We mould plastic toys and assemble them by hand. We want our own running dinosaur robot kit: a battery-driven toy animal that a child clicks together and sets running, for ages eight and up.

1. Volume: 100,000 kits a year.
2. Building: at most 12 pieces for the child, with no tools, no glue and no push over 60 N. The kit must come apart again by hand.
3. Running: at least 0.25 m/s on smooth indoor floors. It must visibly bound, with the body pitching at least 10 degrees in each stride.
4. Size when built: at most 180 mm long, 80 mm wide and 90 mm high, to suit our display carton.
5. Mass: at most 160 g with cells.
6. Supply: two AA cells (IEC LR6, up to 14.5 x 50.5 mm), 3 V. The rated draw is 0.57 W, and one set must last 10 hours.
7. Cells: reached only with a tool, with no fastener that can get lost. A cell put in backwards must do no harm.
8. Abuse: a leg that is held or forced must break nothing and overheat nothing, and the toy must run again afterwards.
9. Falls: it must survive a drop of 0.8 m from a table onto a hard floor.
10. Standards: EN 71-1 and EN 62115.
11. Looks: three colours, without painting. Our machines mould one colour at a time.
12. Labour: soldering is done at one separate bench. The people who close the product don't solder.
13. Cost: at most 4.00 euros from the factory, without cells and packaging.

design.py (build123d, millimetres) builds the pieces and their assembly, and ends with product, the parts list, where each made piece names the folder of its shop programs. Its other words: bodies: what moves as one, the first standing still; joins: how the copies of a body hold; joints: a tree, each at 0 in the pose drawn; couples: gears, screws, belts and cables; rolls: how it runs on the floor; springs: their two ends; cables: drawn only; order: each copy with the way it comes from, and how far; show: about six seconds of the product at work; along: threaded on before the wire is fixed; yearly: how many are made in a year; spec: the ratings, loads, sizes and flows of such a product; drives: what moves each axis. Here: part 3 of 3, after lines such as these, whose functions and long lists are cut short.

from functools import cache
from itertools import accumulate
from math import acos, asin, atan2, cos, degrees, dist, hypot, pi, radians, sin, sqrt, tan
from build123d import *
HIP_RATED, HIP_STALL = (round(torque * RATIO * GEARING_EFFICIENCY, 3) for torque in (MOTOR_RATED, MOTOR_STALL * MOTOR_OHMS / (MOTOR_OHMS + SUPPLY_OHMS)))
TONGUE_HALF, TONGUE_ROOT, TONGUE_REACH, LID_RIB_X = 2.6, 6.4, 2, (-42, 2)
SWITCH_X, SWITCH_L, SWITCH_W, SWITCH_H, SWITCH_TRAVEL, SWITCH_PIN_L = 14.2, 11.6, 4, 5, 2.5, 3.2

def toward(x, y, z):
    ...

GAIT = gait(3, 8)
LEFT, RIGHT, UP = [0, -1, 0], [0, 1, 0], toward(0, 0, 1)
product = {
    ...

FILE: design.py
    # The power unit is wired on the bench, upside down, where every joint lies open: no lead leaves it, and nothing is soldered in the housing.
    # Soldering and greasing have no step of their own
    "order": [
        {"put": ["Right housing-1"]},
        {"put": ["Gear pin-1", "Gear pin-2"], "from": LEFT, "travel": 20},
        {"group": "output", "steps": [{"put": ["Axle-1"]}, {"put": ["Drive dog-2"], "from": RIGHT, "travel": 10},
                                      {"put": ["Clutch ratchet-1"], "from": LEFT, "travel": 25}, {"put": ["Output gear-1"], "from": LEFT, "travel": 25}]},
        {"put": ["@output"], "from": LEFT, "travel": 40},
        {"put": ["Middle gear-1"], "from": LEFT, "travel": 25},
        {"put": ["Clutch spring-1"], "from": LEFT, "travel": 20},
        {"put": ["Drive dog-1"], "from": LEFT, "travel": 10},
        {"group": "motor", "steps": [{"put": ["Motor-1", "Motor shaft-1"]}, {"put": ["Motor pinion-1"], "from": toward(1, 0, 0), "travel": 10},
                                     {"put": ["Capacitor-1"], "from": toward(-1, 0, 0), "travel": 8}]},
        {"group": "minus contact", "steps": [{"put": ["Terminal contact-1"]}, {"put": ["Cell spring-1"], "from": toward(-1, 0, 0), "travel": 5}]},
        {"group": "bridge", "steps": [{"put": ["Bridge contact-1"]}, {"put": ["Cell spring-2"], "from": toward(1, 0, 0), "travel": 5}]},
        {"group": "power unit", "steps": [{"put": ["Battery tray-1"]}, {"put": ["@minus contact"], "from": UP, "travel": 22}, {"put": ["@bridge"], "from": UP, "travel": 22},
                                          {"put": ["Terminal contact-2"], "from": UP, "travel": 22}, {"put": ["Switch-1", "Switch knob-1"], "from": UP, "travel": 12},
                                          {"put": ["Lid nut-1"], "from": toward(0, 0, -1), "travel": 15}, {"put": ["@motor"], "from": toward(0, 0, -1), "travel": 15},
                                          {"put": ["Fuse-1"], "from": toward(1, 0, 0), "travel": 8}]},
        {"put": ["@power unit"], "from": LEFT, "travel": 40},
        {"put": ["Crown gear-1"], "from": LEFT, "travel": 25},
        {"put": ["Left housing-1"], "from": LEFT, "travel": 30},
        {"put": ["Housing screw-1", "Housing screw-2", "Housing screw-3"], "from": LEFT, "travel": 28},
        {"put": ["Left head-1", "Left tail-1"], "from": LEFT, "travel": 20},
        {"put": ["Right head-1", "Right tail-1"], "from": RIGHT, "travel": 20},
        {"put": ["Right front leg-1"], "from": RIGHT, "travel": 35},
        {"put": ["Wheel-1"], "from": LEFT, "travel": 20},
        {"put": ["Left front leg-1"], "from": LEFT, "travel": 20},
        {"put": ["Left hind leg-1"], "from": LEFT, "travel": 20},
        {"put": ["Right hind leg-1"], "from": RIGHT, "travel": 20},
        {"put": ["Cell-1", "Cell-2"], "from": UP, "travel": 25},
        {"put": ["Lid-1"], "path": [toward(-TONGUE_REACH - 0.3, 0, 0), toward(0, 0, 15)]},
        {"put": ["Lid screw-1"], "from": UP, "travel": 12},
    ],
    "show": [{"move": {"switch": SWITCH_TRAVEL}, "seconds": 0.6}, *[{"move": pose, "seconds": 0.2, "steady": True} for pose in GAIT], {"move": {"switch": 0}, "seconds": 0.6}],
    "spec": {"size": [160, 72, 81], "grams": 138, "volts": 3, "watts": 0.57, "run_hours": 10, "loads": [{"joint": "hip", "newton_metres": HIP_STALL}]},
}
